Hello,

We build water-curtain spray booths and sell them through dealers. Small firms keep asking for a machine to do the spraying. Please design us a floor-standing, six-axis painting robot, electrically driven. We expect to sell 300 a year.

It must carry 5 kg at the wrist, gun included, with the load's centre up to 70 mm ahead of the tool flange and 50 mm off its axis. Our booths are laid out for a reach of 1,257 mm from the column's axis to the wrist centre. It should turn at least 150° either way from straight ahead, swing the outstretched wrist at 3 m/s, and repeat within ±0.2 mm.

It works in solvent vapour and wet overspray: zone 1 under the EN 60079 rules, and IP65. Nothing on it may shed silicone. Clean air at 4 bar is on hand. It must be ready to spray within six minutes of switching on. The supply is 200 V three-phase, 1.5 kVA.

It bolts to our pedestal, whose top is 400 mm square, with four M16 bolts on a 280 mm square and two 12 mm dowels 310 mm apart on the centre line. Guns fit a flange to ISO 9409-1-31.5-4-M5. The booth brings paint, atomising air and trigger air at up to 7 bar, in three hoses with G1/4 ends. Our pedestal trolley limits the robot to 130 kg.

Dealers install and repair it with hand tools. They must be able to reset its zero positions on site without measuring equipment.

The works cost, without the control cabinet, should stay under €14,000. We are a machine shop with a foundry nearby. No single piece may need a tool dearer than €6,000, and we have two fitters for assembly.

Regards,
Head of product, spray booths

## Design

**Five kilos at the end of a long arm**

The load sets the wrist first. Its centre can lie 70 mm ahead of the flange and 50 mm aside. With the flange 90 mm from the wrist centre, the lever is √(160² + 50²) = 168 mm, so 49 N gives 8.2 N m on J4 and J5. J6 sees 49 N × 0.05 m = 2.5 N m.

For the reach I put the shoulder 130 mm ahead of the column, make the lower arm 550 mm, and set the wrist centre 560 mm along and 140 mm above the elbow axis. That is 130 + 550 + 577 = 1,257 mm. The 140 mm rise lifts the box that carries the forearm clear of the elbow: its underside is 84 mm above the axis, and the elbow drum has a radius of 68 mm.

I estimate 16 kg for the lower arm, 8 for the elbow, 6 for the forearm and 2.4 for the wrist with gun. Stretched out level, with centres at 0.3, 0.65, 1.0 and 1.13 m and the load at 1.28 m, they put about 250 N m on J2, with the gun counted twice to be safe. J3 sees about 85 N m. About the column the same masses have an inertia near 30 kg m².

**An arm held on both sides**

The arm could hang on one side of the turret, and the forearm on one side of the arm. The elbow could then fold right past the arm. But all cables would need hollow reducers at J2 and J3, and each reducer's bearing would take the side loads alone. The cost limit decides it. I put the arm between two cheeks and the elbow in a fork. An ordinary solid cycloidal reducer sits on the left, and a thin ball bearing on a hollow steel trunnion on the right. The cables go through the trunnions, with bores of 60 and 46 mm. The price is elbow travel: the fork stops it at 198°.

For the wrist, the three motors could sit behind the elbow and drive through nested shafts and bevel gears. That keeps weight back, but it costs gears, bearings and play. The J6 motor weighs 0.55 kg, and at 1.13 m it adds only 6 N m to J2. So the J5 motor goes into the forearm and the J6 motor into the wrist body.

**Six drives**

J1 needs a free centre for cables. Its 750 W motor stands 75 mm behind the axis, and a 25-tooth pinion drives a 75-tooth gear on a hollow cycloidal reducer, 120 to 1 in all. That gives 2.39 × 120 × 0.85 = 240 N m, and 660 at peak. Reaching 185°/s in 0.25 s takes 30 × 12.9 = 390 N m. The motor then runs at 3,700 rpm, above its rated 3,000 but below its limit of 5,000.

J2 has a 1 kW motor on the axis and a ratio of 126: 340 N m against 250. J3 has 400 W and 119 to 1: 122 N m against 85. On its axis that motor would stick far out of the fork's side, so it lies across the arm 115 mm below and drives by a one-to-one belt.

J4 uses a hollow strain-wave unit, so that cables pass through. A belt of 30 to 48 teeth makes it 80 to 1, for 17.5 N m. J5 is also 80 to 1 and may give 13 N m. Each faces about 9 with the wrist's own weight. J6 drives its unit directly, for 5.4 N m against 2.5. At 500°/s its motor turns at 6,700 rpm, close to its limit of 7,000. Every motor has a spring-applied brake, so the arm holds when power is cut.

**Castings a small foundry can make**

At 300 a year and €6,000 a tool, die casting is out, and milling hollow links from solid wastes most of the bar. Sand castings with cores suit both the volume and the shop. They ask for draft, 2 to 3 mm of stock on machined faces, and openings that support the cores. I close those openings with covers, which also give access to the drives.

The base is ductile iron: it stands still, and it must be stiff. The turret, lower arm, elbow, forearm and wrist are A356 aluminium with walls mostly of 6 to 7 mm. Iron would weigh 2.6 times as much wall for wall, and J2 would have to lift all but the turret. Both forearm covers come from one pattern. Flat lids and motor plates are laser cut; trunnions and flanges are turned.

Aluminium is soft under screw heads. At J2 a steel plate spreads the load of eight M10 screws. At 50 kN each, a friction of 0.15 and a radius of 37 mm, they hold 2,200 N m, twice the drive's peak of 1,000.

Polyurethane buffers end the travel of J1, J2 and J3. On J1 the turret's lug meets a steel finger on the base. The drive's peak pushes with 660 / 0.143 = 4.6 kN. At 47 mm above the finger's foot, on a section 16 wide and 20 thick, that is 250 MPa, and S355 bears it, with a yield of 345. A runaway carries about 155 J and will bend the finger, which is then replaced.

**Keeping vapour away from the motors**

Flameproof motors would each bring a heavy case to an arm that has to lift them. I flush the housings with clean air instead and hold them under pressure. Five thin tubes, each behind a 0.55 mm jet, bring 12 l/min each to the far ends. The air flows back through the links to a relief valve in the base, which opens at 3 kPa. The free volume is about 28 l. In 300 s at least 54 × 5 = 270 l must leave, over nine changes where five are asked. If one tube is blocked, 48 l/min remains, the flow switch stays open and the motors get no power. Covers sit on fluoroelastomer gaskets, and lip seals of the same rubber close the joints.

**Lines through six joints**

The harness rises through J1, crosses by the J2 and J3 trunnions and runs through the bore of J4. At J5 the last lines lie side by side as a band, which rolls in a U and winds on a printed reel, so it bends without twisting. Ties between the joints keep each length in place.

Paint stays outside, since a leak inside would put solvent beside the motors. The three booth hoses screw into a stainless block on the base. From there a sleeved bundle runs up the arm in clamps and clips, with a loop for each of J1 to J4.

**Building and repairing it**

The fitters build upward: base and J1 reducer, turret, then the arm held between the cheeks while its reducer goes in from the left. The elbow follows in the same way. The J4 drive is built on the bench and slides in from the front, then come forearm and wrist. The hood and the arm's back cover go on early, and come off again for the harness with the arm upright. The J6 leads go in with their motor; the rest of the harness goes in last, before the covers close for good. The motors of J1, J2, J3 and J5 lie behind screwed covers. The J4 drive comes out forwards, so the forearm comes off with it.

For the zeros, J1 to J5 each have two reamed 5 mm holes that lie side by side only at zero, where a gauge with two pins enters. The pairs are 54, 61, 18, 34 and 23 mm apart, so each joint needs its own pin spacing. On J6 the tool flange's pin hole alone would have nothing to line up with, so the wrist body has a 5 mm hole too, in a corner of its front face. It lies 39 mm off the axis, as the reducer's flange takes up the first 34, and 46 mm behind the tool flange. That is too far for the small gauges, so dealers need another: a plate that sits in the tool flange's recess, with a short pin for the flange's hole and a long one that passes the reducer. None of these gauges is in the model yet. The gun and its stem come off for this, and go back on with the tubes untwisted, since J6 can make a full turn either way.

**Against the brief**

- Load of 5 kg with its offsets: met, on all six drives as worked above.
- Reach: met, 1,257 mm.
- Turn: met, 170° either way for the 150° asked.
- Swing: met, 3.23 rad/s × 1.257 m = 4.1 m/s, against 3.
- Repeatability: to be tested. The J1 gear pair's 0.12 mm of play is 0.07 mm at the wrist.
- Zone 1 and IP65: to be tested and certified.
- No silicone: met in the seals and gaskets specified. Greases, sealants, cables and paint must still be specified free of it.
- Ready in six minutes: to be tested. The flush takes 300 s, but the flow switch needs 54 of the 60 l/min, so leaks above 6 l/min would hold it open.
- Supply: 200 V met; 1.5 kVA to be measured over a painting cycle, as the motors' ratings add up to 2.4 kW. If it draws more, the controller must cap the acceleration.
- Pedestal, tool flange and hose threads: met. The 340 mm foot has 18 mm holes on a 280 mm square and 12 mm dowel holes 310 mm apart; the flange has four M5 on 31.5 mm, the block three G1/4 inlets.
- Hose pressure of 7 bar: to be tested.
- Mass: met. With 43 kg for the base and 39 for the turret, my estimates add up to 114 of the 130 allowed; the scales will settle it.
- Zeros: not shown yet. All six joints have their holes, but the gauges must be drawn and their play worked out.
- Hand tools: met for the motors and belts; to be tested for the three support bearings, whose outer rings are bonded in.
- Tool limit of €6,000 and the cost of €14,000: not costed. Solid reducers, sand castings and the shared cover pattern serve them, but parts and patterns must be priced before release.
- Two fitters for 300 a year: not shown; the assembly hours have to be worked out.

Some weak spots stay open. After a runaway at full reach, the J2 buffer and its support bearing must be replaced. That calls for a longer buffer or a stronger bearing, unless you agree to the repair, which I have yet to ask. The paint regulator on the forearm would meet the lower arm in one corner of the travel, so the controller bars J4 from -90° to -175° when the elbow is almost fully folded. The controller must also keep the gun off the base. Both limits have still to be set up and tried; moving the regulator would remove the first.

design.py (build123d, millimetres) builds the pieces and their assembly, and ends with product, the parts list, where each made piece names the folder of its shop programs. Its other words: bodies: what moves as one, the first standing still; joins: how the copies of a body hold; joints: a tree, each at 0 in the pose drawn; stops: copies that meet at the end of a range; couples: gears, screws, belts and cables; cables: drawn only; order: each copy with the way it comes from, and how far; show: about six seconds of the product at work; stands: false if it is held, hung or bolted down; mounted: what a wall, door or bench holds; yearly: how many are made in a year; spec: the ratings, loads, sizes and flows of such a product; drives: what moves each axis; tools: tool points with their payload; unit: two parts of one bought reducer or screw. Part 1 of 5:

FILE: design.py
"""Six-axis spray-painting robot: 5 kg payload, 1,257 mm reach to the wrist centre, purged housings."""
import math
from collections import namedtuple
from functools import cache

from build123d import *


# ---------------------------------------------------------------- planes and patterns
Holes = namedtuple("Holes", "plane points d depth kind head sink", defaults=("drill", 0, 0))  # kind: drill, tap, ream, or gauge (reamed down to the drill's cone); head, sink: a counterbore
Seat = namedtuple("Seat", "plane steps")  # a stepped bore: (diameter, depth) from the plane inward
Groove = namedtuple("Groove", "plane d")  # in a face, for an O-ring of that bore
Buffer = namedtuple("Buffer", "d height screw stud")
Motor = namedtuple("Motor", "frame length pilot pcd screw shaft stub flange cap")
Reducer = namedtuple("Reducer", "od flange pcd count screw body front rear_d rear out_d out out_pcd out_count out_screw")


def side(x, way, y=0, z=0):
    """A face that looks right (way 1) or left (-1)."""
    return Plane((x, y, z), x_dir=(0, way, 0), z_dir=(way, 0, 0))


def ahead(y, way, z=0):
    """A face that looks forward (way 1) or back (-1)."""
    return Plane((0, y, z), x_dir=(-way, 0, 0), z_dir=(0, way, 0))


def level(z, way=1, y=0):
    """A face that looks up (way 1) or down (-1)."""
    return Plane((0, y, z), x_dir=(way, 0, 0), z_dir=(0, 0, way))


def placed(place, plane):
    return Plane(place * plane.location)


def radial(plane, r, angle):
    """A face that looks away from a plane's z axis."""
    return placed(plane.location * Rot(0, 0, angle), side(r, 1))


def polar(r, angle, y=0):
    return r * math.cos(math.radians(angle)), y + r * math.sin(math.radians(angle))


def ring(pcd, count, start=None, y=0):
    return [polar(pcd / 2, (180 / count if start is None else start) + 360 * k / count, y) for k in range(count)]


def pairs(*points):
    """Each point and its mirror image across the middle line."""
    return [(way * x, y) for x, y in points for way in (1, -1)]


def tan(angle):
    return math.tan(math.radians(angle))


def zero_hole(plane):
    """Two of these lie side by side across a joint; the two pins of the mastering gauge go in only at its zero"""
    return Holes(plane, [(0, 0)], 5, 7, "gauge")


# ---------------------------------------------------------------- axes
J2_Y, J2_Z = 130, 480  # shoulder axis, ahead of J1 and above the mounting face
ARM_L = 550  # shoulder to elbow
ELBOW_UP, FORE_L = 140, 560  # forearm axis above the elbow, and along to the wrist centre
FLANGE_Y = 90  # wrist centre to tool flange
SWING, LEAN, DIP, BEND = 45, 43, 19, 5
J1_RANGE, J2_BACK, J2_FORWARD, J3_RANGE = 170, 65, 120, (-22, 176)
OVERRUN = 0.7  # from the end of a range to its buffer

# ---------------------------------------------------------------- shop sizes
DRAFT, STOCK = 1.2, 2  # castings: draft angle, machining stock
WALL, SKIN = 7, 4  # walls of links and of covers
LEAD = 0.5  # lead-in chamfer of seats and spigots
PLAY, TIGHT = 0.04, 0.02  # a pilot's clearance; the interference of a dowel
WIDE_PLAY = 0.15  # clearance of the pilots over 100 mm, whose seats are circle milled, and of the trunnions, which find their bearing's centre
RING_PLAY, JOURNAL_PLAY, FLOAT = 0.03, 0.02, 0.5  # support bearings: the outer ring is set in retaining compound, as a press fit in aluminium lets go when warm; the inner one slides, clear of its shoulder
GASKET, GAP = 1, 0.8  # gasket sheet, free and squeezed
O_RING, O_GROOVE = 2, (1.6, 2.8)  # cord; the groove's depth and width
LIP_GRIP = 0.4  # a seal's lip is so much smaller than its land
PITCH = {3: 0.5, 4: 0.7, 5: 0.8, 6: 1, 8: 1.25, 9.728: 0.907, 10: 1.5, 12: 1.75, 13.157: 1.337, 16: 1.5}
CLEAR = {3: 3.4, 4: 4.5, 5: 5.5, 6: 6.6, 8: 9, 10: 11}
HEAD = {3: 5.5, 4: 7, 5: 8.5, 6: 10, 8: 13, 10: 16}
LUG_T = 1  # ring terminal
POINT, JIG_POINT = 140, 118  # drill points
TIE_POST, TIE_THREAD, TIE_STUD = 12, (4, 12), (5, 7)  # posts of the cable ties: diameter; the thread in their foot, or their stud
HOSE_D, CLIP_X, CLIP_T, CLIP_W = 16, 14, 1.5, 12  # the sleeved bundle of paint and air tubes, and its P-clips
HOSE_CLAMP, CLAMP_PLATE, CLAMP_SCREWS = (30, 42, 33), 3, 26  # DIN 3015-1, group 2: width, length, height; its cover plate; between its screws

# ---------------------------------------------------------------- bought drives
M750 = Motor(80, 135, 70, 90, 6, 19, 30, 8, 24)
M1000 = M750._replace(length=140)
M400 = Motor(60, 120, 50, 70, 4, 14, 23, 7, 20)
M100 = Motor(40, 96, 30, 46, 3, 8, 23, 5, 14)
M50 = M100._replace(length=84, stub=18)
MOTOR_PILOT_H, SHAFT_FLAT = 2.5, 0.5
KEY_W, KEY_L, KEY_UP, KEY_Z, KEYWAY_UP = 6, 22, 2.5, 7, 2.8  # DIN 6885 key and keyway of the 19 mm shafts
R1 = Reducer(216, 18, 200, 12, 8, 184, 34, 184, 20, 170, 40, 144, 12, 8)
R2 = Reducer(159, 18, 145, 12, 8, 130, 59, 120, 2.5, 112, 65, 74, 8, 10)
R3 = Reducer(110, 14, 99, 12, 5, 88, 50, 60, 1, 76, 55, 58, 8, 6)
R4 = Reducer(95, 8, 84, 12, 3, 74, 18, 74, 25.5, 62, 22, 40, 8, 4)
R5 = Reducer(80, 7, 71, 8, 3, 62, 14, 50, 2, 40, 18, 27, 8, 3)
R6 = Reducer(68, 7, 61, 6, 3, 52, 21, 40, 2, 42, 25, 29.5, 3, 4)
J1_IN_D, J1_IN_BORE, J1_IN_PCD, J1_IN_UP = 72, 44, 63, 8  # hollow input shaft of J1
J4_IN_D, J4_IN_BORE, J4_IN_PCD, J4_IN_Z = 34, 21, 27.5, -31.5  # hollow input shaft of J4
BEARING2, BEARING3, BEARING5 = (75, 95, 10), (60, 78, 10), (30, 37, 4)  # 61815, 61812 and 61706: bore, outside, width
SEAL1, GEAR_SEAL, SEAL4, SEAL5 = (210, 240, 15), (40, 52, 7), (80, 100, 7), (30, 40, 4)
SEAL2L, SEAL2R, SEAL3L, SEAL3R = (130, 146, 8), (80, 95, 7), (88, 102, 7), (66, 78, 7)
MOTOR_O_RING = 74  # round the pilot of the J1 and J2 motors
# New grease goes in on the motor's side of J1 and J2, and drives the old through the gear set to a plug on the far side.
GREASE_WAY, GREASE_PLUG, J1_DRAIN_Z, J2_NIPPLE = 6, (8, 8), -10, (0, 52)  # the ways' bore; the plugs' thread and length; J1's drain port, from the reducer's flange
J1_UNDER_SEALS = (160, R1.out_d + 1, 6), (J1_IN_D, 85, 7)  # the J1 reducer is closed below that port: round its output, and on its input
J1_O_RING, J1_O_RING_Z = R1.rear_d - 2 * O_GROOVE[0], -17  # on its spigot
PULLEY_AT, PULLEY_HUB, PULLEY_RIM, PULLEY_FACE, BELT_W = 4, 7, 1, 10, 9  # hub end above the motor's face
PLATE_T, PLATE_SLIDE = 4, 3  # motor plates, and how far they slide to tighten a belt
BELT_Z = PULLEY_AT + PULLEY_HUB + PULLEY_RIM + PULLEY_FACE / 2
BELT3, BELT4, BELT5 = (5, 24, 24, 115), (3, 48, 30, 45.7), (3, 24, 30, 135)  # pitch, driven teeth, motor teeth, centres

# ---------------------------------------------------------------- base
BASE_AF, BASE_TOP, BASE_WALL = 268, 307, 10  # octagon across flats at the top
BASE_NECK, BASE_CONE = 300, 25  # the cone's upper edge, and its half angle
FOOT, FOOT_T, FOOT_R, FOOT_BREAK, FOOT_BOLTS, FOOT_OPEN = 340, 24, 24, 0.8, 280, 196
BASE_STOCK, BASE_SHELF = 3, 226
J1_OUT_Z = 287
J1_SEAT_Z = J1_OUT_Z - R1.out
PAD_Y, PAD_W, PAD_Z0, PAD_Z1 = -141, 100, 36, 266  # socket plate
PANEL_T, PANEL_WINDOW, SOCKET_WINDOW, WINDOW_DEPTH = 6, (70, 172, 138), (84, 82, 203), 23  # windows: width, height, middle
SOCKET_W, SOCKET_H, SOCKET_T, SOCKET_X, SOCKET_Z = 29, 96, 16, 29, 203  # bulkhead housings of size 16 A, with 25-pole inserts to EN 175301-801
SOCKET_FLANGE, SOCKET_SCREWS = 3.5, pairs((8.75, 43), (8.75, -43))
SOCKET_BACK, SOCKET_CUT = (21, 68, 14), (24, 73)  # the insert goes through the plate: width, height, length; the cut-out
INLET_Z, SWITCH_AT, PORT_D = 216, (22, 72), 9.728  # G1/8 ports: purge air inlet; pressure switch and exhaust valve
SAFE_SOCKET, SAFE_SOCKET_Z = (16, 15, 20, 4), 62  # M12 socket (IEC 61076-2-101) of the two purge switches: its M16 x 1.5 tail and its flange, with their lengths
FLOW_SWITCH = (22, 30, 6)  # diameter, length, bore
INLET_STUD, MANIFOLD, MANIFOLD_PORTS, PURGE_D, PURGE_JET = PANEL_T + 6, (19, 24), ring(12, 5, 90), 3, 0.55  # each purge tube has its own jet
BOARD_W, BOARD_H, BOARD_T, BOARD_Z, BOARD_EDGE, BOARD_OFF = 62, 56, 1.6, 136, 4.5, 8
BOARD_POINTS = pairs((BOARD_W / 2 - BOARD_EDGE, BOARD_H / 2 - BOARD_EDGE), (BOARD_W / 2 - BOARD_EDGE, BOARD_EDGE - BOARD_H / 2))
BOARD_PLUGS, BOARD_HEADER, BOARD_PACKS = pairs((11.5, 22), (11.5, 13), (11.5, 4)), (0, -5.5), pairs((15, -22))  # encoders J1 to J6, the lead to the signal socket, the old and the new battery
PACK, PACK_Z, PACK_ASIDE = (16, 54), 95, 5  # an AA lithium cell (IEC ER14505), potted with its fuse and resistor
BOTTOM_D, BOTTOM_T, BOTTOM_SUNK = 234, 3, 10
BASE_TIE = (40, 0)
# The booth's hoses screw into the three G1/4 inlets of a block on the base. From there the bundle is held in clamps, with a loop for each joint
COUPLING, COUPLING_AXIS, COUPLING_PORTS, COUPLING_SCREWS = (30, 84, 25), 14, (22, 0, -22), ring(72, 2)  # width, length and height; paint, atomising air and trigger air
HOSE_Z, COUPLING_BACK, INLET_D = 140, 20, 13.157
COUPLING_SEAT, CLAMP_SEAT = (placed(Rot(0, 0, angle) * Location((BASE_AF / 2 - 0.5 + (BASE_NECK - HOSE_Z) * tan(DRAFT), y, HOSE_Z), (0, -DRAFT, 0)), side(0, 1)) for angle, y in ((0, -COUPLING_BACK), (45, 0)))
# The J1 stop is a finger of mild steel that the turret's lug meets from either side. It bears the drive's peak (4.6 kN) without yielding;
# a run-away (154 J) bends it 15 mm at 10 kN, and it is then renewed
STOP_X, STOP_Z, STOP_T, STOP_BUFFER = -133, 326, 20, Buffer(16, 5, 5, 6)
STOP_FOOT, STOP_FINGER = (70, 231, 279), (16, 336)  # width, bottom and top; width and top
STOP_LUG = (16, 314, 350, 152)  # width, bottom, top, reach
PAD = ahead(PAD_Y, -1)
BASE_SEAT = Seat(level(BASE_TOP), ((SEAL1[1], SEAL1[2]), (R1.od + 4, BASE_TOP - J1_SEAT_Z), (R1.rear_d + WIDE_PLAY, BASE_TOP - BASE_SHELF + 1)))
BASE_RECESS = Seat(level(0, -1), ((BOTTOM_D + 2, BOTTOM_SUNK),))
BASE_J1_TAPS = Holes(level(J1_SEAT_Z), ring(R1.pcd, R1.count, 0), R1.screw, 15.5, "tap")
BASE_BOLT_HOLES = Holes(level(FOOT_T + 2), pairs((FOOT_BOLTS / 2, FOOT_BOLTS / 2), (FOOT_BOLTS / 2, -FOOT_BOLTS / 2)), 18, FOOT_T + 7, "drill", 32, 4)
BASE_DOWELS = Holes(level(0, -1), pairs((FOOT / 2 - 15, 0)), 12, FOOT_T + 1, "ream")
BASE_BOTTOM_TAPS = Holes(level(BOTTOM_SUNK, -1), ring(216, 8), 5, 8, "tap")
BASE_PAD_TAPS = Holes(PAD, pairs(*((43, z) for z in (44, 96, 147, 258))), 5, 9, "tap")
BASE_EARTH_TAP = Holes(ahead(116, -1), [(0, 100)], 6, 13, "tap")  # on a boss inside the front wall
BASE_STOP_TAPS = Holes(side(STOP_X, -1), pairs((24, STOP_FOOT[1] + 12), (24, STOP_FOOT[2] - 12)), 10, 17.5, "tap")
BASE_ZERO = zero_hole(radial(level(280), BASE_AF / 2 + 0.5, 90))
BASE_DRAIN = Holes(radial(level(J1_SEAT_Z + J1_DRAIN_Z), BASE_AF / 2 + 1.5, 135), [(0, 0)], GREASE_WAY, 46)
BASE_DRAIN_TAP = BASE_DRAIN._replace(d=GREASE_PLUG[0], depth=GREASE_PLUG[1] + 3, kind="tap")
BASE_COUPLING_TAPS, BASE_CLAMP_TAPS = (Holes(seat, points, 6, BASE_WALL + 3, "tap") for seat, points in ((COUPLING_SEAT, COUPLING_SCREWS), (CLAMP_SEAT, ring(CLAMP_SCREWS, 2))))
COUPLING_HOLES = Holes(level(COUPLING[2]), COUPLING_SCREWS, CLEAR[6], COUPLING[2] + 1)
COUPLING_INLETS, COUPLING_OUTLETS = (Holes(side(way * COUPLING[0] / 2, way, 0, COUPLING_AXIS), [(y, 0) for y in COUPLING_PORTS], d, depth, "tap") for way, d, depth in ((-1, INLET_D, 12), (1, PORT_D, 8)))
COUPLING_WAYS = COUPLING_INLETS._replace(d=6, depth=COUPLING[0] - COUPLING_OUTLETS.depth, kind="drill")
STOP_HOLES = Holes(level(STOP_T), BASE_STOP_TAPS.points, CLEAR[10], STOP_T + 1)
STOP_BUFFER_TAPS = [Holes(side(way * STOP_FINGER[0] / 2, way, STOP_Z, STOP_T / 2), [(0, 0)], STOP_BUFFER.screw, STOP_FINGER[0] + 2, "tap") for way in (1, -1)]  # one hole, from either side
PANEL = level(PANEL_T)
PANEL_SOCKET_TAPS = Holes(PANEL, pairs(*((SOCKET_X + x, SOCKET_Z + z) for x, z in SOCKET_SCREWS)), 3, PANEL_T + 2, "tap")
PANEL_BOARD_TAPS = Holes(PANEL, [(x, BOARD_Z + y) for x, y in BOARD_POINTS], 3, PANEL_T + 2, "tap")
PANEL_PORTS = Holes(PANEL, [(0, INLET_Z), *pairs(SWITCH_AT)], PORT_D, PANEL_T + 3, "tap")
PANEL_SAFE_TAP = Holes(PANEL, [(0, SAFE_SOCKET_Z)], SAFE_SOCKET[0], PANEL_T + 5, "tap")
PANEL_PACK_TAP = Holes(PANEL, [(0, PACK_Z - CLIP_X)], 4, PANEL_T + 2, "tap")

# ---------------------------------------------------------------- J1 gearing
MODULE, PINION_TEETH, GEAR_TEETH, BACKLASH = 1.5, 25, 75, 0.06
J1_MOTOR_Y = -MODULE * (PINION_TEETH + GEAR_TEETH) / 2
GEAR_W, GEAR_Z, GEAR_PILOT = 14, 292, 3
PINION_W, PINION_HUB_D, PINION_HUB, PINION_BORE = 16, 32, 10, M750.shaft + 0.02
CASE_D, CASE_Z0, CASE_Z1, CASE_TOP, CASE_ROOM_D, CASE_ROOM_Z = 248, J1_OUT_Z - 2, 310, 322, 122, 308
CASE_FLOOR_Z = 290  # under the pinion
TUBE1, TUBE1_L = (64, 3, 44, 14, GEAR_SEAL[0], 25, None, 35), 98  # cable tube: collar and pilot with their lengths, seal land to its end, bore
TURRET_TIE = (42, 20)
CASE_RIM_POINTS = [polar(115, -90 + 40 * k) for k in range(1, 9)]
J1_OUT_POINTS = [p for p in ring(R1.out_pcd, R1.out_count) if p[1] > -R1.out_pcd / 2 + 10]
CASE_OUT_TAPS = Holes(level(J1_OUT_Z, -1), J1_OUT_POINTS, R1.out_screw, 18, "tap")
CASE_RIM_HOLES = Holes(level(CASE_Z1, -1), CASE_RIM_POINTS, CLEAR[6], 14, "drill", 11, 6.5)
CASE_MOTOR_SEAT = Seat(level(CASE_TOP, 1, J1_MOTOR_Y), ((M750.pilot + PLAY, 3), (46, CASE_TOP - CASE_FLOOR_Z)))
CASE_MOTOR_GROOVE = Groove(CASE_MOTOR_SEAT.plane, MOTOR_O_RING)
CASE_RIM_GROOVE = (CASE_D - 2 * O_GROOVE[0], (CASE_Z1 + CASE_TOP - O_GROOVE[1]) / 2, (CASE_Z1 + CASE_TOP + O_GROOVE[1]) / 2)  # diameter of its floor, and its two flanks
CASE_MOTOR_TAPS = Holes(level(CASE_TOP), ring(M750.pcd, 4, y=J1_MOTOR_Y), M750.screw, 16, "tap")
CASE_GREASE_TAP = Holes(level(CASE_TOP), [(-46, -33)], 6, 16, "tap")  # for the nipple
CASE_TUBE_TAPS = Holes(level(CASE_TOP), ring(54, 2), 4, 8.5, "tap")
CASE_TIE_TAP = Holes(level(CASE_TOP), [TURRET_TIE], TIE_STUD[0], TIE_STUD[1] + 1.5, "tap")
CASE_DOWEL = Holes(level(CASE_TOP), [(0, 115)], 6 - TIGHT, 8, "ream")
GEAR_HOLES = Holes(level(GEAR_W), ring(J1_IN_PCD, 6, 0), CLEAR[4], GEAR_W + 1, "drill", 7.5, 4.5)
PINION_TAP = Holes(ahead(PINION_HUB_D / 2, 1, PINION_W + PINION_HUB / 2), [(0, 0)], 5, 8.5, "tap")  # a quarter turn from the keyway

# ---------------------------------------------------------------- turret and its covers
TURRET_R, TURRET_Z0, DECK_Z = 131, 309, 388
DECK_BEVEL = 9  # at the front, where the arm comes down on its buffer
STEP_Y, STEP_Z = -14, 415  # the step at the back that carries the hood
STEP_RIM, STEP_T = (9.5, 18), 14  # its rim round the opening: width at the sides and at the front, and thickness
HAUNCH_X, HAUNCH_Y, HAUNCH_Z, HAUNCH_EDGE, HAUNCH_FALL = -75, -11, 484, 20, 3  # left of the hood the drum rises on, into the barrel: the inner faces, the top, its edge and its slope
STEP_MARGIN, STEP_CORNER = 1.5, 10  # the step is milled up to those faces
TURRET_RING = (106, 342, 121.5, 47)  # bolting ring: inner radius, top; radius and half width of its gap for the motor
CHEEK_X, BARREL_X, BARREL_R = 52, -133, 106
CORNER = (138, -109, -12, 18)  # cable corner of the barrel: behind, bottom and top from J2, and its radius
BLEND_X, BLEND_SLOPE, BLEND_EDGE = -122, 42, 8  # the blend from the haunch up the barrel: its end, its lean from upright, its edge
POCKET_X, POCKET_W, POCKET_Y, POCKET_R = -82, 40, 22, 6  # the pocket in that blend: its middle, width, back wall and corners
J2_SEAT_X, J2_TRUNNION_X, J2_TRUNNION_D, ADAPTER_T = -68, 66, 104, 12
BOSS_R, BOSS_X, BOSS_RIM, LEG, LEG_X = 92, 100, 14, (48, 385, 45), 96  # right cheek, and its leg: y, z, radius
FLUTE_R, LIP = 5.5, 8  # screw flutes of the deep covers, and the lip under the heads
SHOULDER_H, SHOULDER_DOME, SHOULDER_EDGE, CORNER_H = 102, 13, 14, 76
SHOULDER_FLUTES = [(*polar(BARREL_R - 8, a), a) for a in (12, 52, 98, 144, 190, 236)] + [(CORNER[0] - 8, -84, 0), (50, CORNER[1] + 8, -90)]
SHOULDER_GROOVES, GROOVE_R = [(*polar(BARREL_R + 2, a), a) for a in (2, 66)], 4.5  # shallow ones, between the screws
HOOD_X, HOOD_H, HOOD_CORNER, HOOD_EDGE = 72, 94, 10, 8  # half width and height of the hump
HOOD_SCREW_PITCH, HOOD_SCREW_Y = 38, STEP_Y - 8.5  # the row at the front
HOOD_FLUTES = [(*polar(TURRET_R - 7.5, a), way) for a, way in ((-59.5, -45), (-120.5, -135))] + [(k * HOOD_SCREW_PITCH, HOOD_SCREW_Y, 90) for k in (-1, 0, 1)]
HOOD_GROOVES, HOOD_GROOVE_Z = [(*polar(TURRET_R, a), a) for a in (-79, -101)], 18
HOOD_BEVEL = (-32, 45)  # the top's front edge: where it starts, and its slope
HOOD_RAMP = (-50.5, -100, 40)  # the arm leans back onto a ramp, which leaves the hose its way out on the right: its left side, where it starts, its slope
HOOD_CHANNEL = (-9, 13, 27, 30)  # for the hose on the arm's back: middle, radius, height of its floor at the front, slope
CAP_H, CAP_EDGE, CAP_BOSS, CAP_HOSE_DIP = 18, 9, (54, 12), 10  # cable cover on the right cheek
CAP_BOSS_AT = polar(44, -CAP_HOSE_DIP)  # ahead of the axis, which leaves the hose slack when the arm leans forward
CAP_FLUTES = [(*polar(BOSS_R - BOSS_RIM / 2, a), a) for a in range(0, 360, 60)]
BARREL, BOSS = side(BARREL_X, -1, J2_Y, J2_Z), side(BOSS_X, 1, J2_Y, J2_Z)
LUG_R, LUG_W, LUG_AHEAD, LUG_X, EAR_BUFFER = 116, 40, 22, 94, Buffer(40, 40, 8, 10)  # the buffers' radius; the lug's width, angle ahead of the arm, and end
LUG_SPAN, LUG_ROOT = (100, 136), 6  # its inner and outer radius; the fillet at its root
EAR_FACE, EAR_TOP = LUG_W / 2 + EAR_BUFFER.height, 133
EAR = ((EAR_FACE, 50), (EAR_FACE + 80, 26), (EAR_FACE + 6, EAR_TOP), (EAR_FACE, EAR_TOP))
EARS = [(way, Location((0, J2_Y, J2_Z), (-way * (end + OVERRUN) - LUG_AHEAD, 0, 0))) for way, end in ((-1, J2_BACK), (1, J2_FORWARD))]
TURRET_BUFFER_TAPS = [Holes(placed(at * Location((CHEEK_X, way * EAR_FACE, LUG_R), (0, 0, way * DRAFT)) * Pos((LUG_X - CHEEK_X) / 2, 0), ahead(0, -way)), [(0, 0)], EAR_BUFFER.screw, EAR_BUFFER.stud + 2, "tap")
                      for way, at in EARS]
# Two M12 eye bolts (DIN 580, 340 kg each) lift the robot; it hangs level with J1 at 0, the arm 30 degrees forward and the forearm pointing down. Set screws close their holes
EYES = ((-70, 105, 84), (74, 92.5, 70))  # x; the seat and the inner end of the boss, above J2
TURRET_EYE_TAPS = [Holes(level(J2_Z + seat + 4, 1, J2_Y), [(x, 0)], 12, seat - end + 8, "tap", 32, 4) for x, seat, end in EYES]
J2_ZERO_WAY = -30  # with the arm upright
TURRET_ZEROS = [zero_hole(radial(level(334), TURRET_R, 90)), zero_hole(radial(side(BOSS_X - 9, 1, J2_Y, J2_Z), BOSS_R + 2.5, J2_ZERO_WAY))]
TURRET_CASE_SEAT = Seat(level(TURRET_Z0, -1), ((CASE_D + WIDE_PLAY, CASE_TOP - TURRET_Z0),))
TURRET_CASE_TAPS = Holes(level(CASE_TOP, -1), CASE_RIM_POINTS, 6, 13, "tap")
TURRET_DOWEL = Holes(level(CASE_TOP, -1), CASE_DOWEL.points, 6, 10, "ream")
TURRET_J2_SEAT = Seat(side(J2_SEAT_X - 4, -1, J2_Y, J2_Z), ((R2.od + 4, 4), (R2.body + WIDE_PLAY, 5 - J2_SEAT_X - CHEEK_X)))
TURRET_J2_TAPS = Holes(side(J2_SEAT_X, -1, J2_Y, J2_Z), ring(R2.pcd, R2.count), R2.screw, 19, "tap")
TURRET_COVER_TAPS = Holes(BARREL, [f[:2] for f in SHOULDER_FLUTES], 5, 10, "tap")
TURRET_BOSS_FACE = Seat(BOSS.offset(4), ((2 * BOSS_R + 6, 4),))
TURRET_TRUNNION_SEAT = Seat(side(J2_TRUNNION_X + 4, 1, J2_Y, J2_Z), ((134, 4), (J2_TRUNNION_D + WIDE_PLAY, 5 + J2_TRUNNION_X - CHEEK_X)))
TURRET_TRUNNION_TAPS = Holes(side(J2_TRUNNION_X, 1, J2_Y, J2_Z), ring(117, 6, 20), 6, 16, "tap")
TURRET_CAP_TAPS = Holes(BOSS, [f[:2] for f in CAP_FLUTES], 5, 9, "tap")
TURRET_HOOD_TAPS = Holes(level(STEP_Z), [f[:2] for f in HOOD_FLUTES], 5, 10, "tap")
TURRET_PLUG_TAP = Holes(level(HAUNCH_Z + 5), [(POCKET_X, POCKET_Y - 14)], 8, WALL + 8, "tap", 18, 4)  # in the pocket's floor: a gauge goes in here for the leak test
CAP_HOSE_TAPS = Holes(placed(Pos(*CAP_BOSS_AT), level(CAP_H + CAP_BOSS[1])), ring(CLAMP_SCREWS, 2, 90 - CAP_HOSE_DIP), 6, CAP_BOSS[1] + SKIN + 3, "tap")
TRUNNION2 = (130, 8, J2_TRUNNION_D, J2_TRUNNION_X - CHEEK_X, SEAL2R[0], 26, BEARING2, 60)  # flange and pilot with their lengths, seal land to its end, bearing, bore
ADAPTER_HOLES = Holes(level(ADAPTER_T), TURRET_J2_TAPS.points, CLEAR[R2.screw], ADAPTER_T + 1)
ADAPTER_TAPS = Holes(level(ADAPTER_T), [*ring(M1000.pcd, 4), J2_NIPPLE], 6, ADAPTER_T + 2, "tap")  # the motor, and a grease nipple
ADAPTER_GROOVES = Groove(level(0, -1), 125), Groove(level(ADAPTER_T), MOTOR_O_RING)

# ---------------------------------------------------------------- lower arm
ARM_X, ARM_R, ARM_EDGE, HUB_R, HUB_X = 48, 78, 14, 82, 49
FORK_TILT, LOBE_R, DRUM_R, DRUM_X, FORK_IN, FORK_L, FORK_R = 10, 52, 68, 55, 57.5, -82, 73
J2_OUT_X, HUB_WALL = J2_SEAT_X - R2.flange + R2.out, 14
CUP_D, CUP_HAUNCH = R2.body + 18, 8  # the cup round the J2 reducer, and the haunch that joins it to the wall behind the seal's seat
# The output screws of J2 and J3 bear on steel, which spreads their load over the casting: friction then holds 2,200 and 610 N m, as much as an emergency stop asks
CLAMP_T, HUB_PLATE_D, HUB_BORE, CLAMP_RING = 4, 90, 40, (71, 44)
HUB_SPIGOT = (HUB_BORE - JOURNAL_PLAY, HUB_WALL + 4)  # it centres the arm on the reducer, in a bore made in one holding with the bearing's seat
J3_SEAT_X, J3_TRUNNION_X, J3_TRUNNION_D = -70, 68, 82
BACK_TILT, BACK_OFF, BACK_W, BACK_S, BACK_WINDOW, BACK_T = 6, 80, 60, (120, 402), (34, 146, 340), 3  # cable cover on the back
COVER_H, COVER_EDGE, COVER_SEAT, POST_R, SCREW_IN = 28, 11, 11.5, 6, 6.5  # shallow covers
LOW_COVER_H, CROWN, FORE_EDGE = 20, 4, 20  # right elbow cover; the round caps above the lobes; the forearm covers' edge
FORK = Location((0, 0, ARM_L), (FORK_TILT, 0, 0))
BACK = placed(Rot(-BACK_TILT, 0, 0), ahead(-BACK_OFF, -1))
FORK_LEFT, FORK_RIGHT = placed(FORK, side(FORK_L, -1)), placed(FORK, side(FORK_R, 1))
FORK_FLUTES = [*((*polar(DRUM_R - SCREW_IN, a), a) for a in (90, 12, 168)), (52, -68, -8), (-52, -68, 188), (0, -BELT3[3] - LOBE_R + SCREW_IN, -90)]
FORK_POINTS = [f[:2] for f in FORK_FLUTES]
J3_PLATE_POINTS, J3_PLATE = pairs((38, 11), (38, -11)), (46, 35)  # motor plate: radius, half length
VENT_D, J3_VENTS, J5_VENTS = 8, pairs((38, 0)), pairs((30, 0))  # through motor plate and cheek: a purge tube goes in by one to the belt room's far end, and its air comes back by both
TUBE_TIE_H, J3_TUBE_TIE, J5_TUBE_TIE = 15, (32, -66), (30, -60)
VENT_BUSH = (6, 11, 1)  # pressed into the plate round that tube: bore, flange and its thickness
ARM_J2_SEAT = Seat(side(-HUB_X, -1), ((SEAL2L[1], SEAL2L[2]), (R2.body + 2, HUB_X + J2_OUT_X - 3), (R2.out_d + 0.5, HUB_X + J2_OUT_X)))
ARM_J2_HOLES = Holes(side(J2_OUT_X, -1), ring(R2.out_pcd, R2.out_count), CLEAR[R2.out_screw], HUB_WALL + 4)
ARM_GREASE_TAP = Holes(radial(side(J2_OUT_X - 7.5, 1), HUB_R, -10), [(0, 0)], GREASE_PLUG[0], HUB_R - R2.body / 2 + 2.5, "tap")  # the outlet, beyond the reducer's main bearing
ARM_BEARING_SEAT = Seat(side(HUB_X, 1), ((BEARING2[1] + RING_PLAY, 19), (HUB_PLATE_D + 1, HUB_X - J2_OUT_X - HUB_WALL)))
ARM_HUB_BORE = Seat(side(J2_OUT_X + HUB_WALL, 1), ((HUB_BORE, HUB_WALL + 1),))
HUB_CORE_D = HUB_PLATE_D + 1 - 2 * STOCK
HUB_PLATE_HOLES = Holes(level(CLAMP_T), ARM_J2_HOLES.points, ARM_J2_HOLES.d, CLAMP_T + 1)
ARM_J3_SEAT = Seat(FORK_LEFT, ((R3.od + 2, J3_SEAT_X - FORK_L), (R3.body + PLAY, 1 - FORK_L - FORK_IN)))
ARM_J3_TAPS = Holes(placed(FORK, side(J3_SEAT_X, -1)), ring(R3.pcd, R3.count), R3.screw, 14.5, "tap")
BELT_COVER_RELIEF = (R3.od + 4, 8)  # milled into the cover's posts, round the reducer's flange and its screws: diameter, depth
ARM_PLATE_TAPS = Holes(FORK_LEFT, [(x, y - BELT3[3]) for x, y in J3_PLATE_POINTS], 4, 9, "tap")
ARM_VENTS = Holes(FORK_LEFT, [(x, y - BELT3[3]) for x, y in J3_VENTS], VENT_D, 16)
ARM_TIE_TAP = Holes(FORK_LEFT, [J3_TUBE_TIE], TIE_STUD[0], TIE_STUD[1] + 1.5, "tap")
ARM_TRUNNION_SEAT = Seat(FORK_RIGHT, ((110, FORK_R - J3_TRUNNION_X), (J3_TRUNNION_D + WIDE_PLAY, 1 + FORK_R - FORK_IN)))
ARM_TRUNNION_TAPS = Holes(placed(FORK, side(J3_TRUNNION_X, 1)), ring(95, 6, 0), 5, 12.5, "tap")
ARM_LEFT_TAPS, ARM_RIGHT_TAPS = (Holes(face, FORK_POINTS, 4, 9, "tap") for face in (FORK_LEFT, FORK_RIGHT))
BACK_POINTS = pairs(*((23.5, 131 + 65 * k) for k in range(5)))
BACK_CLIP, BACK_CLIP_TURN = BACK_POINTS[5], -4  # the screw that holds the lower hose clip, and its turn
# The upper hose clip sits under the middle of the drum, so low on the fork that the tail leaves its hose a way out to the right at the end of J3
FORK_BACK = placed(FORK * Rot(math.degrees(math.asin((DRUM_R - LOBE_R) / BELT3[3])), 0, 0) * Location((0, -DRUM_R - 1.7, 0), (0, 0, -DRAFT)), ahead(0, -1))
ARM_CLIP_TAP, FORK_CLIP_TURN = Holes(FORK_BACK, [(-12, -82)], 4, 9, "tap"), -6
GUIDE_AT, GUIDE, RUB_PAD_AT, RUB_PAD = (-18, 372), Buffer(15, 20, 4, 10), (15, 276), (26, 14, 3)  # guide post and pad beside the hose bundle
ARM_BACK_TAPS = Holes(BACK, [*BACK_POINTS, GUIDE_AT], 4, 13, "tap")
ARM_TIE = (0, 236)  # on the cover
ARM_ZEROS = [zero_hole(radial(side(30, 1), HUB_R - 0.5, J2_ZERO_WAY)), zero_hole(radial(side(-64, 1, 0, ARM_L), DRUM_R + 0.5, 0))]
TRUNNION3 = (108, 6, J3_TRUNNION_D, J3_TRUNNION_X - FORK_IN, SEAL3R[0], 22, BEARING3, 46)

# ---------------------------------------------------------------- elbow
BOX_X, BOX_LOW, BOX_HIGH, BOX_EDGE, BOX_WALL, BOX_Y0, BOX_Y1 = 56, -56, 74, 12, 6, -22, 172  # heights from the forearm axis
BOX_KNEE, BOX_DROP = 40, 8  # behind the J4 motor the roof falls toward the tail
WEB_X, WEB_SLANT, WEB_TOP_Z = 49, 42, 83  # between drum and box; its back carries the tail's undercut on down to the drum
WEB_BACK = placed(Location((0, BOX_Y0, WEB_TOP_Z), (90 - WEB_SLANT, 0, 0)), ahead(0, 1))
WEB = (*(tuple(WEB_BACK.from_local_coords((0, along)))[1:] for along in (2, -45)), (40, 30), (109, 99), (BOX_Y0 - 1.5, 99))
WEB_ROOM = ((2, 30), (30, 30), (78, 82), (78, 100), (-4, 100), (-4, 82), (2, 76))  # its back wall is thickest where the stop strip bears
J3_OUT_X, DRUM_WALL = J3_SEAT_X - R3.flange + R3.out, 11
# J3 stops: the elbow's web comes down on a row of buffers at the front of the fork, and on a strip in the gap under the drum at the back
FORK_BUFFER, STOP_STRIP = Buffer(15, 10, 4, 6), (90, 10, 10)
FORK_LIP = ((-7, 2), (1, -15), (26, -21), (9.5, 2))  # it carries the strip
WEB_FACES = placed(Rot(-45, 0, 0), ahead((WEB[2][0] - WEB[2][1]) / math.sqrt(2), -1, 80)), Plane(WEB_BACK.location * Pos(0, -5.5))
FORK_FLOORS = [placed(Location((0, 0, ARM_L), (end + way * OVERRUN - LEAN - DIP, 0, 0)), face.offset(-height))
               for end, way, face, height in zip(J3_RANGE, (-1, 1), WEB_FACES, (FORK_BUFFER.height, STOP_STRIP[2]))]
ARM_BUFFER_TAPS = Holes(FORK_FLOORS[0], pairs((11, 0), (31, 0)), FORK_BUFFER.screw, FORK_BUFFER.stud + 1.5, "tap")
ELBOW_TIE, CONNECTOR_TIE, TWIST_TIE = (-5, 107), (-12, ELBOW_UP + 5), (38, ELBOW_UP)
# The wrist's lines part at two crimp connectors, with the twin union of two purge tubes between them: 2 x 7 poles at 4.2 mm, and 2 x 9 at 3 mm
POWER_CONNECTOR, ENCODER_CONNECTOR, UNION = (31, 10, 34), (28, 8, 25), (31, 10, 28)  # width, height, length when mated
STACK_H = POWER_CONNECTOR[1] + UNION[1] + ENCODER_CONNECTOR[1]
POWER_ROW, UNION_ROW, ENCODER_ROW = (STACK_H - POWER_CONNECTOR[1]) / 2, (ENCODER_CONNECTOR[1] - POWER_CONNECTOR[1]) / 2, (ENCODER_CONNECTOR[1] - STACK_H) / 2
UNIONS = pairs(((UNION[0] - UNION[1]) / 2, UNION_ROW))
TAIL_H, TAIL_HIGH, TAIL_ROUND = 74, 38, 18  # rear cover: the upper corner of its back, from the rim and from the forearm axis, and its radius
TAIL_KNEE, TAIL_UNDERCUT, TAIL_KNEE_R = 48, 24, 13
TAIL_FLUTES = [(x, y, way) for y, way in ((BOX_LOW + 8, -90), (BOX_HIGH - BOX_DROP - 10, 90)) for x in (-30, 30)]
NOSE_T, NOSE_SEAT, NOSE_EDGE, STANDOFF = 33, 11, 3, 35  # the nose plate carries the forearm: metal on metal, with flange sealant
NOSE_POINTS, NOSE_PINS = pairs((46, BOX_LOW + 10), (46, BOX_HIGH - 10)), pairs((49, -22))
J4_PLATE_POINTS, J4_PLATE = pairs((36, 36), (28, 55)), ((42, 24), (42, 47), (31, 66.5))
BOX_BACK, BOX_FRONT = ahead(BOX_Y0, -1, ELBOW_UP), ahead(BOX_Y1, 1, ELBOW_UP)
ELBOW_J3_SEAT = Seat(side(-DRUM_X, -1), ((SEAL3L[1], SEAL3L[2]), (R3.body + 2, DRUM_X + J3_OUT_X - 3), (R3.out_d + PLAY, DRUM_X + J3_OUT_X)))
ELBOW_J3_HOLES = Holes(side(J3_OUT_X, -1), ring(R3.out_pcd, R3.out_count), CLEAR[R3.out_screw], DRUM_WALL + 4)
ELBOW_ISLAND_D = 38  # left as cast in the middle of the drum's wall, round four holes for the fixture
ELBOW_FIXTURE_HOLES = Holes(side(J3_OUT_X, -1), ring(23, 4), CLEAR[6], DRUM_WALL + 4)
ELBOW_DATUM = ELBOW_FIXTURE_HOLES._replace(points=[(0, 0)], d=10)  # bored through on the axis in one holding with the reducer's pilot; the bearing's seat is located from it
ELBOW_BEARING_SEAT = Seat(side(DRUM_X, 1), ((BEARING3[1] + RING_PLAY, 19), (72, DRUM_X - J3_OUT_X - DRUM_WALL)))
ELBOW_TAIL_TAPS = Holes(BOX_BACK, [f[:2] for f in TAIL_FLUTES], 5, 10, "tap")
ELBOW_NOSE_TAPS = Holes(BOX_FRONT, NOSE_POINTS, 5, 13, "tap")
ELBOW_NOSE_PINS = Holes(BOX_FRONT, NOSE_PINS, 5 - TIGHT, 8, "ream")
ELBOW_CLIP_TAPS = Holes(side(BOX_X + 3, 1, 0, ELBOW_UP), [(120, 14)], 4, 11, "tap", 18, 2)
ELBOW_TIE_HOLE = Holes(side(BOX_X, 1), [ELBOW_TIE], CLEAR[4], BOX_WALL + 1)
ELBOW_LEFT_HOLES = ELBOW_TIE_HOLE._replace(plane=side(-BOX_X, -1), points=[(-y, z) for y, z in (CONNECTOR_TIE, TWIST_TIE)])
ELBOW_ZERO = zero_hole(radial(side(-46, 1), DRUM_R, 0))  # with the forearm square to the arm
NOSE_ZERO = zero_hole(radial(level(NOSE_T - 13), BOX_HIGH, 90))
NOSE_BORE = Seat(level(NOSE_T), ((SEAL4[1], SEAL4[2]), (R4.od + 1, NOSE_T - NOSE_SEAT), (R4.rear_d + PLAY, NOSE_T + 1)))
NOSE_J4_TAPS = Holes(level(NOSE_SEAT), ring(R4.pcd, R4.count), R4.screw, 8.5, "tap")
NOSE_HOLES = Holes(level(NOSE_T), NOSE_POINTS, CLEAR[5], NOSE_T + 1, "drill", 9.5, 14)
NOSE_PLATE_TAPS = Holes(level(0, -1), J4_PLATE_POINTS, 4, 9, "tap")
NOSE_PIN_HOLE = Holes(level(0, -1), NOSE_PINS[:1], 5, 9, "ream")
NOSE_PIN_SLOT = (7, NOSE_PIN_HOLE.d + TIGHT, 8.5)  # for the second dowel, which only clocks the plate: length, width, depth

# ---------------------------------------------------------------- forearm, from the wrist centre
ROOT_D, ROOT_T, ROOT_SPIGOT, ROOT_SKIRT, ROOT_OFF = 104, 10, (80, 18, 62), 8, 2  # flange on the J4 output; its spigot: diameter, length, bore
J4_OUT_Y = BOX_Y1 + NOSE_SEAT + R4.out - FORE_L
ROOT_Y = J4_OUT_Y + ROOT_OFF + ROOT_T
TUBE4 = (19, 15, 31, 2, 15, 92)  # cable tube
TUBE_ROWS = ((0, 52, 52, 2), (50, 51, 53, 2.3), (100, 49, 53.5, 2.9), (150, 47, 53, 3.6), (200, 46, 52, 4))  # along, half width, half height, fullness
FORE_WALL, FORE_R, FORE_X, FORE_IN, CROTCH_Y, CROTCH_T, CROTCH_D = 6, 55, 50, 36.5, -100, 9, 50
LID_T = 6  # the two lids by the gun: stiff enough to squeeze their gaskets between the screws
CROTCH_PLATE = (62, 72, LID_T)
TIE_PAD = (10.5, -202.5, 44)  # flat for a cable tie inside the tube
J5_SEAT_X, J5_TRUNNION_X, J5_TRUNNION_D = -44, 45.5, 44
FORE = Rot(-90, 0, 0)
FORE_LEFT, FORE_RIGHT = placed(FORE, side(-FORE_X, -1)), placed(FORE, side(FORE_X, 1))
FORE_FLUTES = [(0, FORE_R - SCREW_IN, 90), *((x, y, 180 * (x < 0)) for x, y in pairs((FORE_R - SCREW_IN, -15), (FORE_R - SCREW_IN, 30 - BELT5[3]))), (0, -BELT5[3] - FORE_R + SCREW_IN, -90)]
FORE_POINTS = [f[:2] for f in FORE_FLUTES]
J5_PLATE_POINTS, J5_PLATE = pairs((30, 12), (30, -12)), (41, 26)
FORE_J5_SEAT = Seat(FORE_LEFT, ((R5.od + 2, FORE_X + J5_SEAT_X), (R5.body + PLAY, FORE_X - FORE_IN + 1)))
FORE_J5_TAPS = Holes(placed(FORE, side(J5_SEAT_X, -1)), ring(R5.pcd, R5.count), R5.screw, 8.5, "tap")
FORE_PLATE_TAPS = Holes(FORE_LEFT, [(x, y - BELT5[3]) for x, y in J5_PLATE_POINTS], 4, 12, "tap")
FORE_VENTS = Holes(FORE_LEFT, [(x, y - BELT5[3]) for x, y in J5_VENTS], VENT_D, 12)
# At J5 the leads of J6, the purge tube and the bonding wire lie side by side as a band. It is tied to the cheek, rolls in a U under the right cover, and winds on
# a reel that turns with the wrist: nothing twists, nothing flexes tighter than 7.5 diameters, and from the reel's tie to the motor nothing moves
BAND_X, BAND_W, BAND_T = 64.2, 13.6, 4  # its middle, width and thickness
BAND_R, WRAP_R, BAND_TIE_Y, BAND_U_Y = 36.5, 30, -26, -70  # its fixed half turn; its turn on the reel; the ties; the middle of the U, which rolls 38 mm either way
REEL_TUBE, REEL_WALL, REEL_FLANGE = (21.5, 16), 2, (66, 53.5)  # its tube through the trunnion, and the bore; the flange's diameter and underside
REEL_TIE_WAY, REEL_EXIT, REEL_WINDOW = -60, -75, (-70, -120)  # angles from the wrist's axis: the tie, where the band leaves its turn, and the gap in the wall
FINGER_W, FINGER_L, FINGER_NECK = 8, 19, 20  # two barbed fingers key the reel to the wrist
FORE_TUBE_TAP = Holes(FORE_LEFT, [J5_TUBE_TIE], TIE_STUD[0], TIE_STUD[1] + 1.5, "tap")
FORE_BAND_TAPS = FORE_TUBE_TAP._replace(plane=FORE_RIGHT, points=pairs((BAND_R, BAND_TIE_Y)))
FORE_TRUNNION_SEAT = Seat(FORE_RIGHT, ((66, FORE_X - J5_TRUNNION_X), (J5_TRUNNION_D + WIDE_PLAY, FORE_X - FORE_IN + 1)))
FORE_TRUNNION_TAPS = Holes(placed(FORE, side(J5_TRUNNION_X, 1)), ring(54, 4), 3, 10, "tap")
FORE_LEFT_TAPS, FORE_RIGHT_TAPS = (Holes(face, FORE_POINTS, 4, 9, "tap") for face in (FORE_LEFT, FORE_RIGHT))
FORE_ROOT_SEAT = Seat(ahead(ROOT_Y, -1), ((ROOT_SPIGOT[0] + PLAY, ROOT_SPIGOT[1] + 3),))
# Eight screws of 5 kN draw the forearm's root onto its flange, and a dowel clocks it: the joint opens at 800 N m of bending and slips at 270 of torque
ROOT_PCD, ROOT_DOWEL = 91, (5, 12)
FORE_ROOT_TAPS = Holes(FORE_ROOT_SEAT.plane, ring(ROOT_PCD, 8), 5, 13, "tap")
FORE_ROOT_PIN = Holes(FORE_ROOT_SEAT.plane, [(0, -ROOT_PCD / 2)], ROOT_DOWEL[0], ROOT_DOWEL[1] / 2 + 1, "ream")
FORE_CROTCH_TAPS = Holes(ahead(CROTCH_Y, 1), pairs((20, 28), (20, -28)), 4, 11, "tap")

FORK_LID_HOLES = Holes(level(LID_T), FORE_CROTCH_TAPS.points, CLEAR[4], LID_T + 1)
REG_SEAT = Plane(Location((-FORE_X, -249, 12), (DIP, 0, 0)) * side(0, -1).location * Rot(0, 0, 90))
REG_PAD = (22, 44, -4)  # length, width, middle
FORE_REG_TAPS = Holes(REG_SEAT, [(REG_PAD[2], y) for y in (-12, 12)], 4, 10, "tap")
FORE_TIE_HOLE = Holes(level(54), [TIE_PAD[:2]], CLEAR[4], 11, "drill", 9, 3)
FORE_ZEROS = [zero_hole(radial(ahead(ROOT_Y + ROOT_SPIGOT[1] / 2, 1), ROOT_D / 2 + 0.5, 90)), zero_hole(radial(side(43, 1), FORE_R + 0.5, 90))]
TRUNNION5 = (64, 4, J5_TRUNNION_D, J5_TRUNNION_X - FORE_IN, SEAL5[0], 14.5, BEARING5, 22)  # its seal runs on the journal
ROOT_TOP, ROOT_END = ROOT_OFF + ROOT_T + 3, ROOT_OFF + ROOT_T + ROOT_SPIGOT[1]
ROOT_OUT_HOLES = Holes(level(ROOT_TOP), ring(R4.out_pcd, R4.out_count), CLEAR[4], ROOT_TOP + 1, "drill", 7.5, 3)
ROOT_TUBE_TAPS = Holes(level(ROOT_TOP), ring(25.5, 2), 3, 7.5, "tap")
ROOT_HOLES = Holes(level(ROOT_OFF, -1), FORE_ROOT_TAPS.points, CLEAR[5], ROOT_T + 1, "drill", 9, 5.2)
ROOT_PIN = Holes(level(ROOT_OFF + ROOT_T), FORE_ROOT_PIN.points, ROOT_DOWEL[0] - TIGHT, ROOT_DOWEL[1] / 2, "ream")

# ---------------------------------------------------------------- wrist
WRIST_X, WRIST_Y0, WRIST_Y1, WRIST_R, WRIST_TAIL, WRIST_EDGE = 34.5, -48, 44, 40, 29, 5
WRIST_POCKET, WRIST_WEB = (50, 45, 6.5), 1.5  # width, height, corner radius; what is left of the wall behind the J5 bearing
WRIST_SLOTS = (32, REEL_TUBE[1], 6), (FINGER_W + 1, FINGER_NECK + 0.4, 2)  # in that web, for the leads and for the reel's fingers
J5_OUT_X = J5_SEAT_X - R5.flange + R5.out
J6_ADAPTER_T, J6_SPIGOT = 8, (55, 2)
J6_Y = WRIST_Y1 + J6_ADAPTER_T
TAIL_PLATE = (68, 52, LID_T)
WRIST_LUG = (5.8, 8, 0.5)  # angled ring terminal: its barrel from the screw, the barrel's height, thickness
TOOL_D, TOOL_PCD, TOOL_RECESS, TOOL_PIN, TOOL_SPIGOT = 40, 31.5, (20, 6), 5, (16, 2)  # ISO 9409-1-31.5-4-M5
TOOL_T = FLANGE_Y - J6_Y - R6.out
J6_OUT_POINTS = [polar(R6.out_pcd / 2, a) for a in (0, 180, 270)]
WRIST_J5_SEAT = Seat(side(-WRIST_X, -1), ((R5.out_d + PLAY, WRIST_X + J5_OUT_X),))
WRIST_J5_HOLES = Holes(side(J5_OUT_X, -1), ring(R5.out_pcd, R5.out_count), CLEAR[3], 9)
WRIST_BEARING_SEAT = Seat(side(WRIST_X, 1), ((SEAL5[1], 3), (BEARING5[1] + RING_PLAY, 7.5)))
WEB_TOP, WEB_D = side(WRIST_POCKET[0] / 2 + WRIST_WEB, 1), 35  # the web stands back from the inner ring
WEB_KEY_HOLES = Holes(WEB_TOP, [p for p in WRIST_J5_HOLES.points if abs(p[1]) > REEL_TUBE[1] / 2], CLEAR[3], WRIST_WEB + 1)  # for the key of the J5 output screws
WRIST_ZERO = zero_hole(radial(side(20, 1), WRIST_R + 2, 90))
J6_ZERO = zero_hole(ahead(WRIST_Y1, 1))._replace(points=[polar(39, 135)])  # in a corner of the front face, clear of the J6 reducer; a gauge of its own reaches it from the tool flange's pin hole
WRIST_TIE = -20  # where the leads are strapped to the J6 motor
WRIST_J6_SEAT = Seat(ahead(WRIST_Y1, 1), ((J6_SPIGOT[0] + PLAY, J6_SPIGOT[1] + 0.5),))
WRIST_J6_TAPS = Holes(ahead(WRIST_Y1, 1), ring(R6.pcd, R6.count, 0), 3, 7, "tap")
WRIST_TAIL_TAPS = Holes(ahead(WRIST_Y0, -1), pairs((30, 14), (30, -14)), 3, 7, "tap")
WRIST_LID_HOLES = Holes(level(LID_T), WRIST_TAIL_TAPS.points, CLEAR[3], LID_T + 1)
J6_ADAPTER_HOLES = Holes(level(J6_ADAPTER_T), WRIST_J6_TAPS.points, CLEAR[3], J6_ADAPTER_T + 1)
J6_ADAPTER_TAPS = Holes(level(J6_ADAPTER_T), ring(M50.pcd, 4), 3, 11, "tap")
TOOL_HOLES = Holes(level(TOOL_T), J6_OUT_POINTS, CLEAR[4], TOOL_T + 1, "drill", 7.5, 5)
TOOL_TAPS = Holes(level(TOOL_T), ring(TOOL_PCD, 4), 5, 8, "tap")
TOOL_PIN_HOLE = Holes(level(TOOL_T), [(0, TOOL_PCD / 2)], TOOL_PIN, TOOL_T + 1, "ream")
TOOL_DOWEL, DIAMOND_LAND = (12, 8), 1.5  # a diamond pin, pressed into the flange, clocks it on the reducer and leaves the outer 9 mm of its hole to the tool: length, and depth in the reducer; its lands

# ---------------------------------------------------------------- paint gear
BRACKET_T, BRACKET_R = 6, 9  # sheet, and inner bend radius
Bracket = namedtuple("Bracket", "width heel toe angle leg foot_holes leg_holes")  # the foot runs from heel to toe, the leg on from the bend
STEM_D, STEM_L, STEM_FLANGE, STEM_PIN = 20, 56, 6, 10  # the stem holds the gun clear of the forearm over the whole range of J5
STEM_HOLES = Holes(level(STEM_FLANGE), TOOL_TAPS.points, CLEAR[5], STEM_FLANGE + 1)
STEM_PIN_HOLE = Holes(level(STEM_FLANGE), TOOL_PIN_HOLE.points, TOOL_PIN - TIGHT, STEM_FLANGE + 1, "ream")
STEM_TAPS = Holes(level(STEM_L), ring(11, 2), 5, 12, "tap")
GUN_BRACKET = Bracket(40, -12, 16, 90, 60, [(*p, CLEAR[5]) for p in STEM_TAPS.points], [(28, 0, CLEAR[5]), (50, 0, CLEAR[5])])
REG_BRACKET, REG_SCREWS = (40, -14, 44), [(28, y) for y in (-7, 7)]  # width, bottom, top
GUN_W, GUN_BODY, GUN_TIP, GUN_PORTS = 40, (16, 62), 92, (27, 50)  # along the bracket's leg
ELBOW_SWIVEL, TRIGGER_SWIVEL = 45, -95  # the elbows in those ports look down and back, the one underneath back
REG_W, REG_BODY, REG_BONNET, REG_KNOB = 26, (8, 46), (46, 22), (15, 17)
REG_INLET = (33, 22, 24)  # swivel for the hose bundle: its height on the block, diameter, length
FITTING, AIR_FITTING, FITTING_STUD = (13, 11.8, 19, 6), (14, 13.8, 22, 8), 6  # straight push-in fittings G1/8: hexagon, body, height, tube
PAINT_ELBOW, AIR_ELBOW = (12.8, 14, 21, 6), (15, 15, 23.5, 8)  # push-in elbows G1/8: body, height of the axis, reach, tube
GUN_EARTH, BONNET_EARTH = (38.5, 9), REG_BODY[1] + 10  # their M4 earth terminals

FLOOR = Rot(0, 0, -SWING)
SHOULDER = Location((0, J2_Y, J2_Z), (LEAN, 0, 0))
ELBOW = SHOULDER * Location((0, 0, ARM_L), (-LEAN - DIP, 0, 0))
FOREARM = ELBOW * Pos(0, FORE_L, ELBOW_UP)
WRIST = FOREARM * Rot(-BEND, 0, 0)


# ================================================================ features
def disc(r, x=0, y=0):
    with BuildSketch() as shape:
        with Locations((x, y)):
            Circle(r)
    return shape.face()


def panel(w, h, r, x=0, y=0):
    with BuildSketch() as shape:
        with Locations((x, y)):
            RectangleRounded(w, h, r) if r else Rectangle(w, h)
    return shape.face()


def outline(points, *radii):
    """A polygon, counter-clockwise, with its corners rounded in turn."""
    with BuildSketch() as shape:
        Polygon(*points, align=None)
        for point, r in zip(points, radii):
            if r:
                fillet(shape.vertices().sort_by_distance((*point, 0))[0], r)
    return shape.face()


def link(a, ra, b, rb):
    """The outline round two circles."""
    way = math.degrees(math.atan2(b[1] - a[1], b[0] - a[0]))
    spread = math.degrees(math.acos((ra - rb) / math.dist(a, b)))
    on = lambda centre, r, angle: Vector(centre) + Vector(polar(r, way + angle))
    with BuildSketch() as shape:
        with BuildLine():
            Line(on(a, ra, -spread), on(b, rb, -spread))
            ThreePointArc(on(b, rb, -spread), on(b, rb, 0), on(b, rb, spread))
            Line(on(b, rb, spread), on(a, ra, spread))
            ThreePointArc(on(a, ra, spread), on(a, ra, 180), on(a, ra, -spread))
        make_face()
    return shape.face()


def block(shape, plane, height, edge=0, draft=0):
    """An outline raised from a plane, with draft, and with its top edge rounded."""
    with BuildPart() as body:
        extrude(shape, amount=height, dir=(0, 0, 1), taper=draft)
        if edge:
            fillet(body.faces().sort_by(Axis.Z)[-1].edges(), edge)
    return body.part.moved(plane.location)


def across(shape, x0, x1, edge=0, draft=0):
    """A side outline (y, z) raised from x0 to x1."""
    if x1 > x0:
        return block(shape, side(x0, 1), x1 - x0, edge, draft)
    return block(shape, side(-x0, 1), x0 - x1, edge, draft).mirror(Plane.YZ)


def parted(shape, left, right, edge=0):
    """A side outline drawn to both sides of the parting plane x = 0."""
    with BuildPart() as body:
        add([across(shape, 0, x, edge, DRAFT) for x in (left, right)])
    return body.part


def turned(profile, plane=Plane.XY):
    """A solid of revolution through (diameter, z) points."""
    with BuildPart() as body:
        with BuildSketch(Plane.XZ):
            Polygon(*[(d / 2, z) for d, z in profile], align=None)
        revolve(axis=Axis.Z)
    return body.part.moved(plane.location)


def rod(d, z0, z1, plane=Plane.XY, bore=0):
    return turned([(bore, z0), (d, z0), (d, z1), (bore, z1)], plane)


def drill(*patterns):
    """Drilled, reamed and tapped holes. Threads stand at their major diameter."""
    for h in patterns:
        pilot, more = {"drill": (h.d, 0), "gauge": (h.d, 0), "ream": (h.d - 0.2, 1.5), "tap": (h.d - PITCH.get(h.d, 0), 3 * PITCH.get(h.d, 0))}[h.kind]
        wall = [(h.head, 0), (h.head, -h.sink), (h.d, -h.sink)] if h.head else [(h.d, 0)]
        rest, point = [(pilot, -h.depth), (pilot, -h.depth - more)] if more else [], JIG_POINT if h.kind == "gauge" else POINT
        tool = turned([(0, 0), *wall, (h.d, -h.depth), *rest, (0, -h.depth - more - pilot / 2 / tan(point / 2))])
        add([tool.moved(h.plane.location * Pos(*p)) for p in h.points], mode=Mode.SUBTRACT)


def bore(*seats):
    """Stepped bores, each step with its lead-in."""
    for seat in seats:
        profile, top = [(0, 0)], 0
        for d, depth in seat.steps:
            profile += [(d + 2 * LEAD, -top), (d, -top - LEAD), (d, -depth)]
            top = depth
        add(turned([*profile, (0, -top)], seat.plane), mode=Mode.SUBTRACT)


def face_grooves(*grooves):
    add([rod(g.d + O_RING + O_GROOVE[1], -O_GROOVE[0], 1, g.plane, g.d + O_RING - O_GROOVE[1]) for g in grooves], mode=Mode.SUBTRACT)


def sharp(solid, edge):
    """Whether two faces meet at an angle there."""
    normals = [face.normal_at(edge @ 0.5) for face in solid.faces() if any(edge.is_same(e) for e in face.edges())]
    return normals[0].get_angle(normals[-1]) > 10


def face_off(shape, plane, height=12):
    add(block(shape, plane, height), mode=Mode.SUBTRACT)


def flutes(spots, r, z0, z1):
    """Grooves from z0 to z1 that open outward from (x, y, angle), with draft."""
    top = r + (z1 - z0) * tan(DRAFT)
    groove = block(link((0, 0), top, (-20, 0), top), level(z1, -1), z1 - z0, draft=DRAFT)
    return [groove.moved(Location((x, y, 0), (0, 0, angle))) for x, y, angle in spots]


# ================================================================ base
def octagon(across_flats):
    with BuildSketch() as shape:
        RegularPolygon(across_flats / 2, 8, major_radius=False, rotation=22.5)
        fillet(shape.vertices(), 10)
    return shape.face()
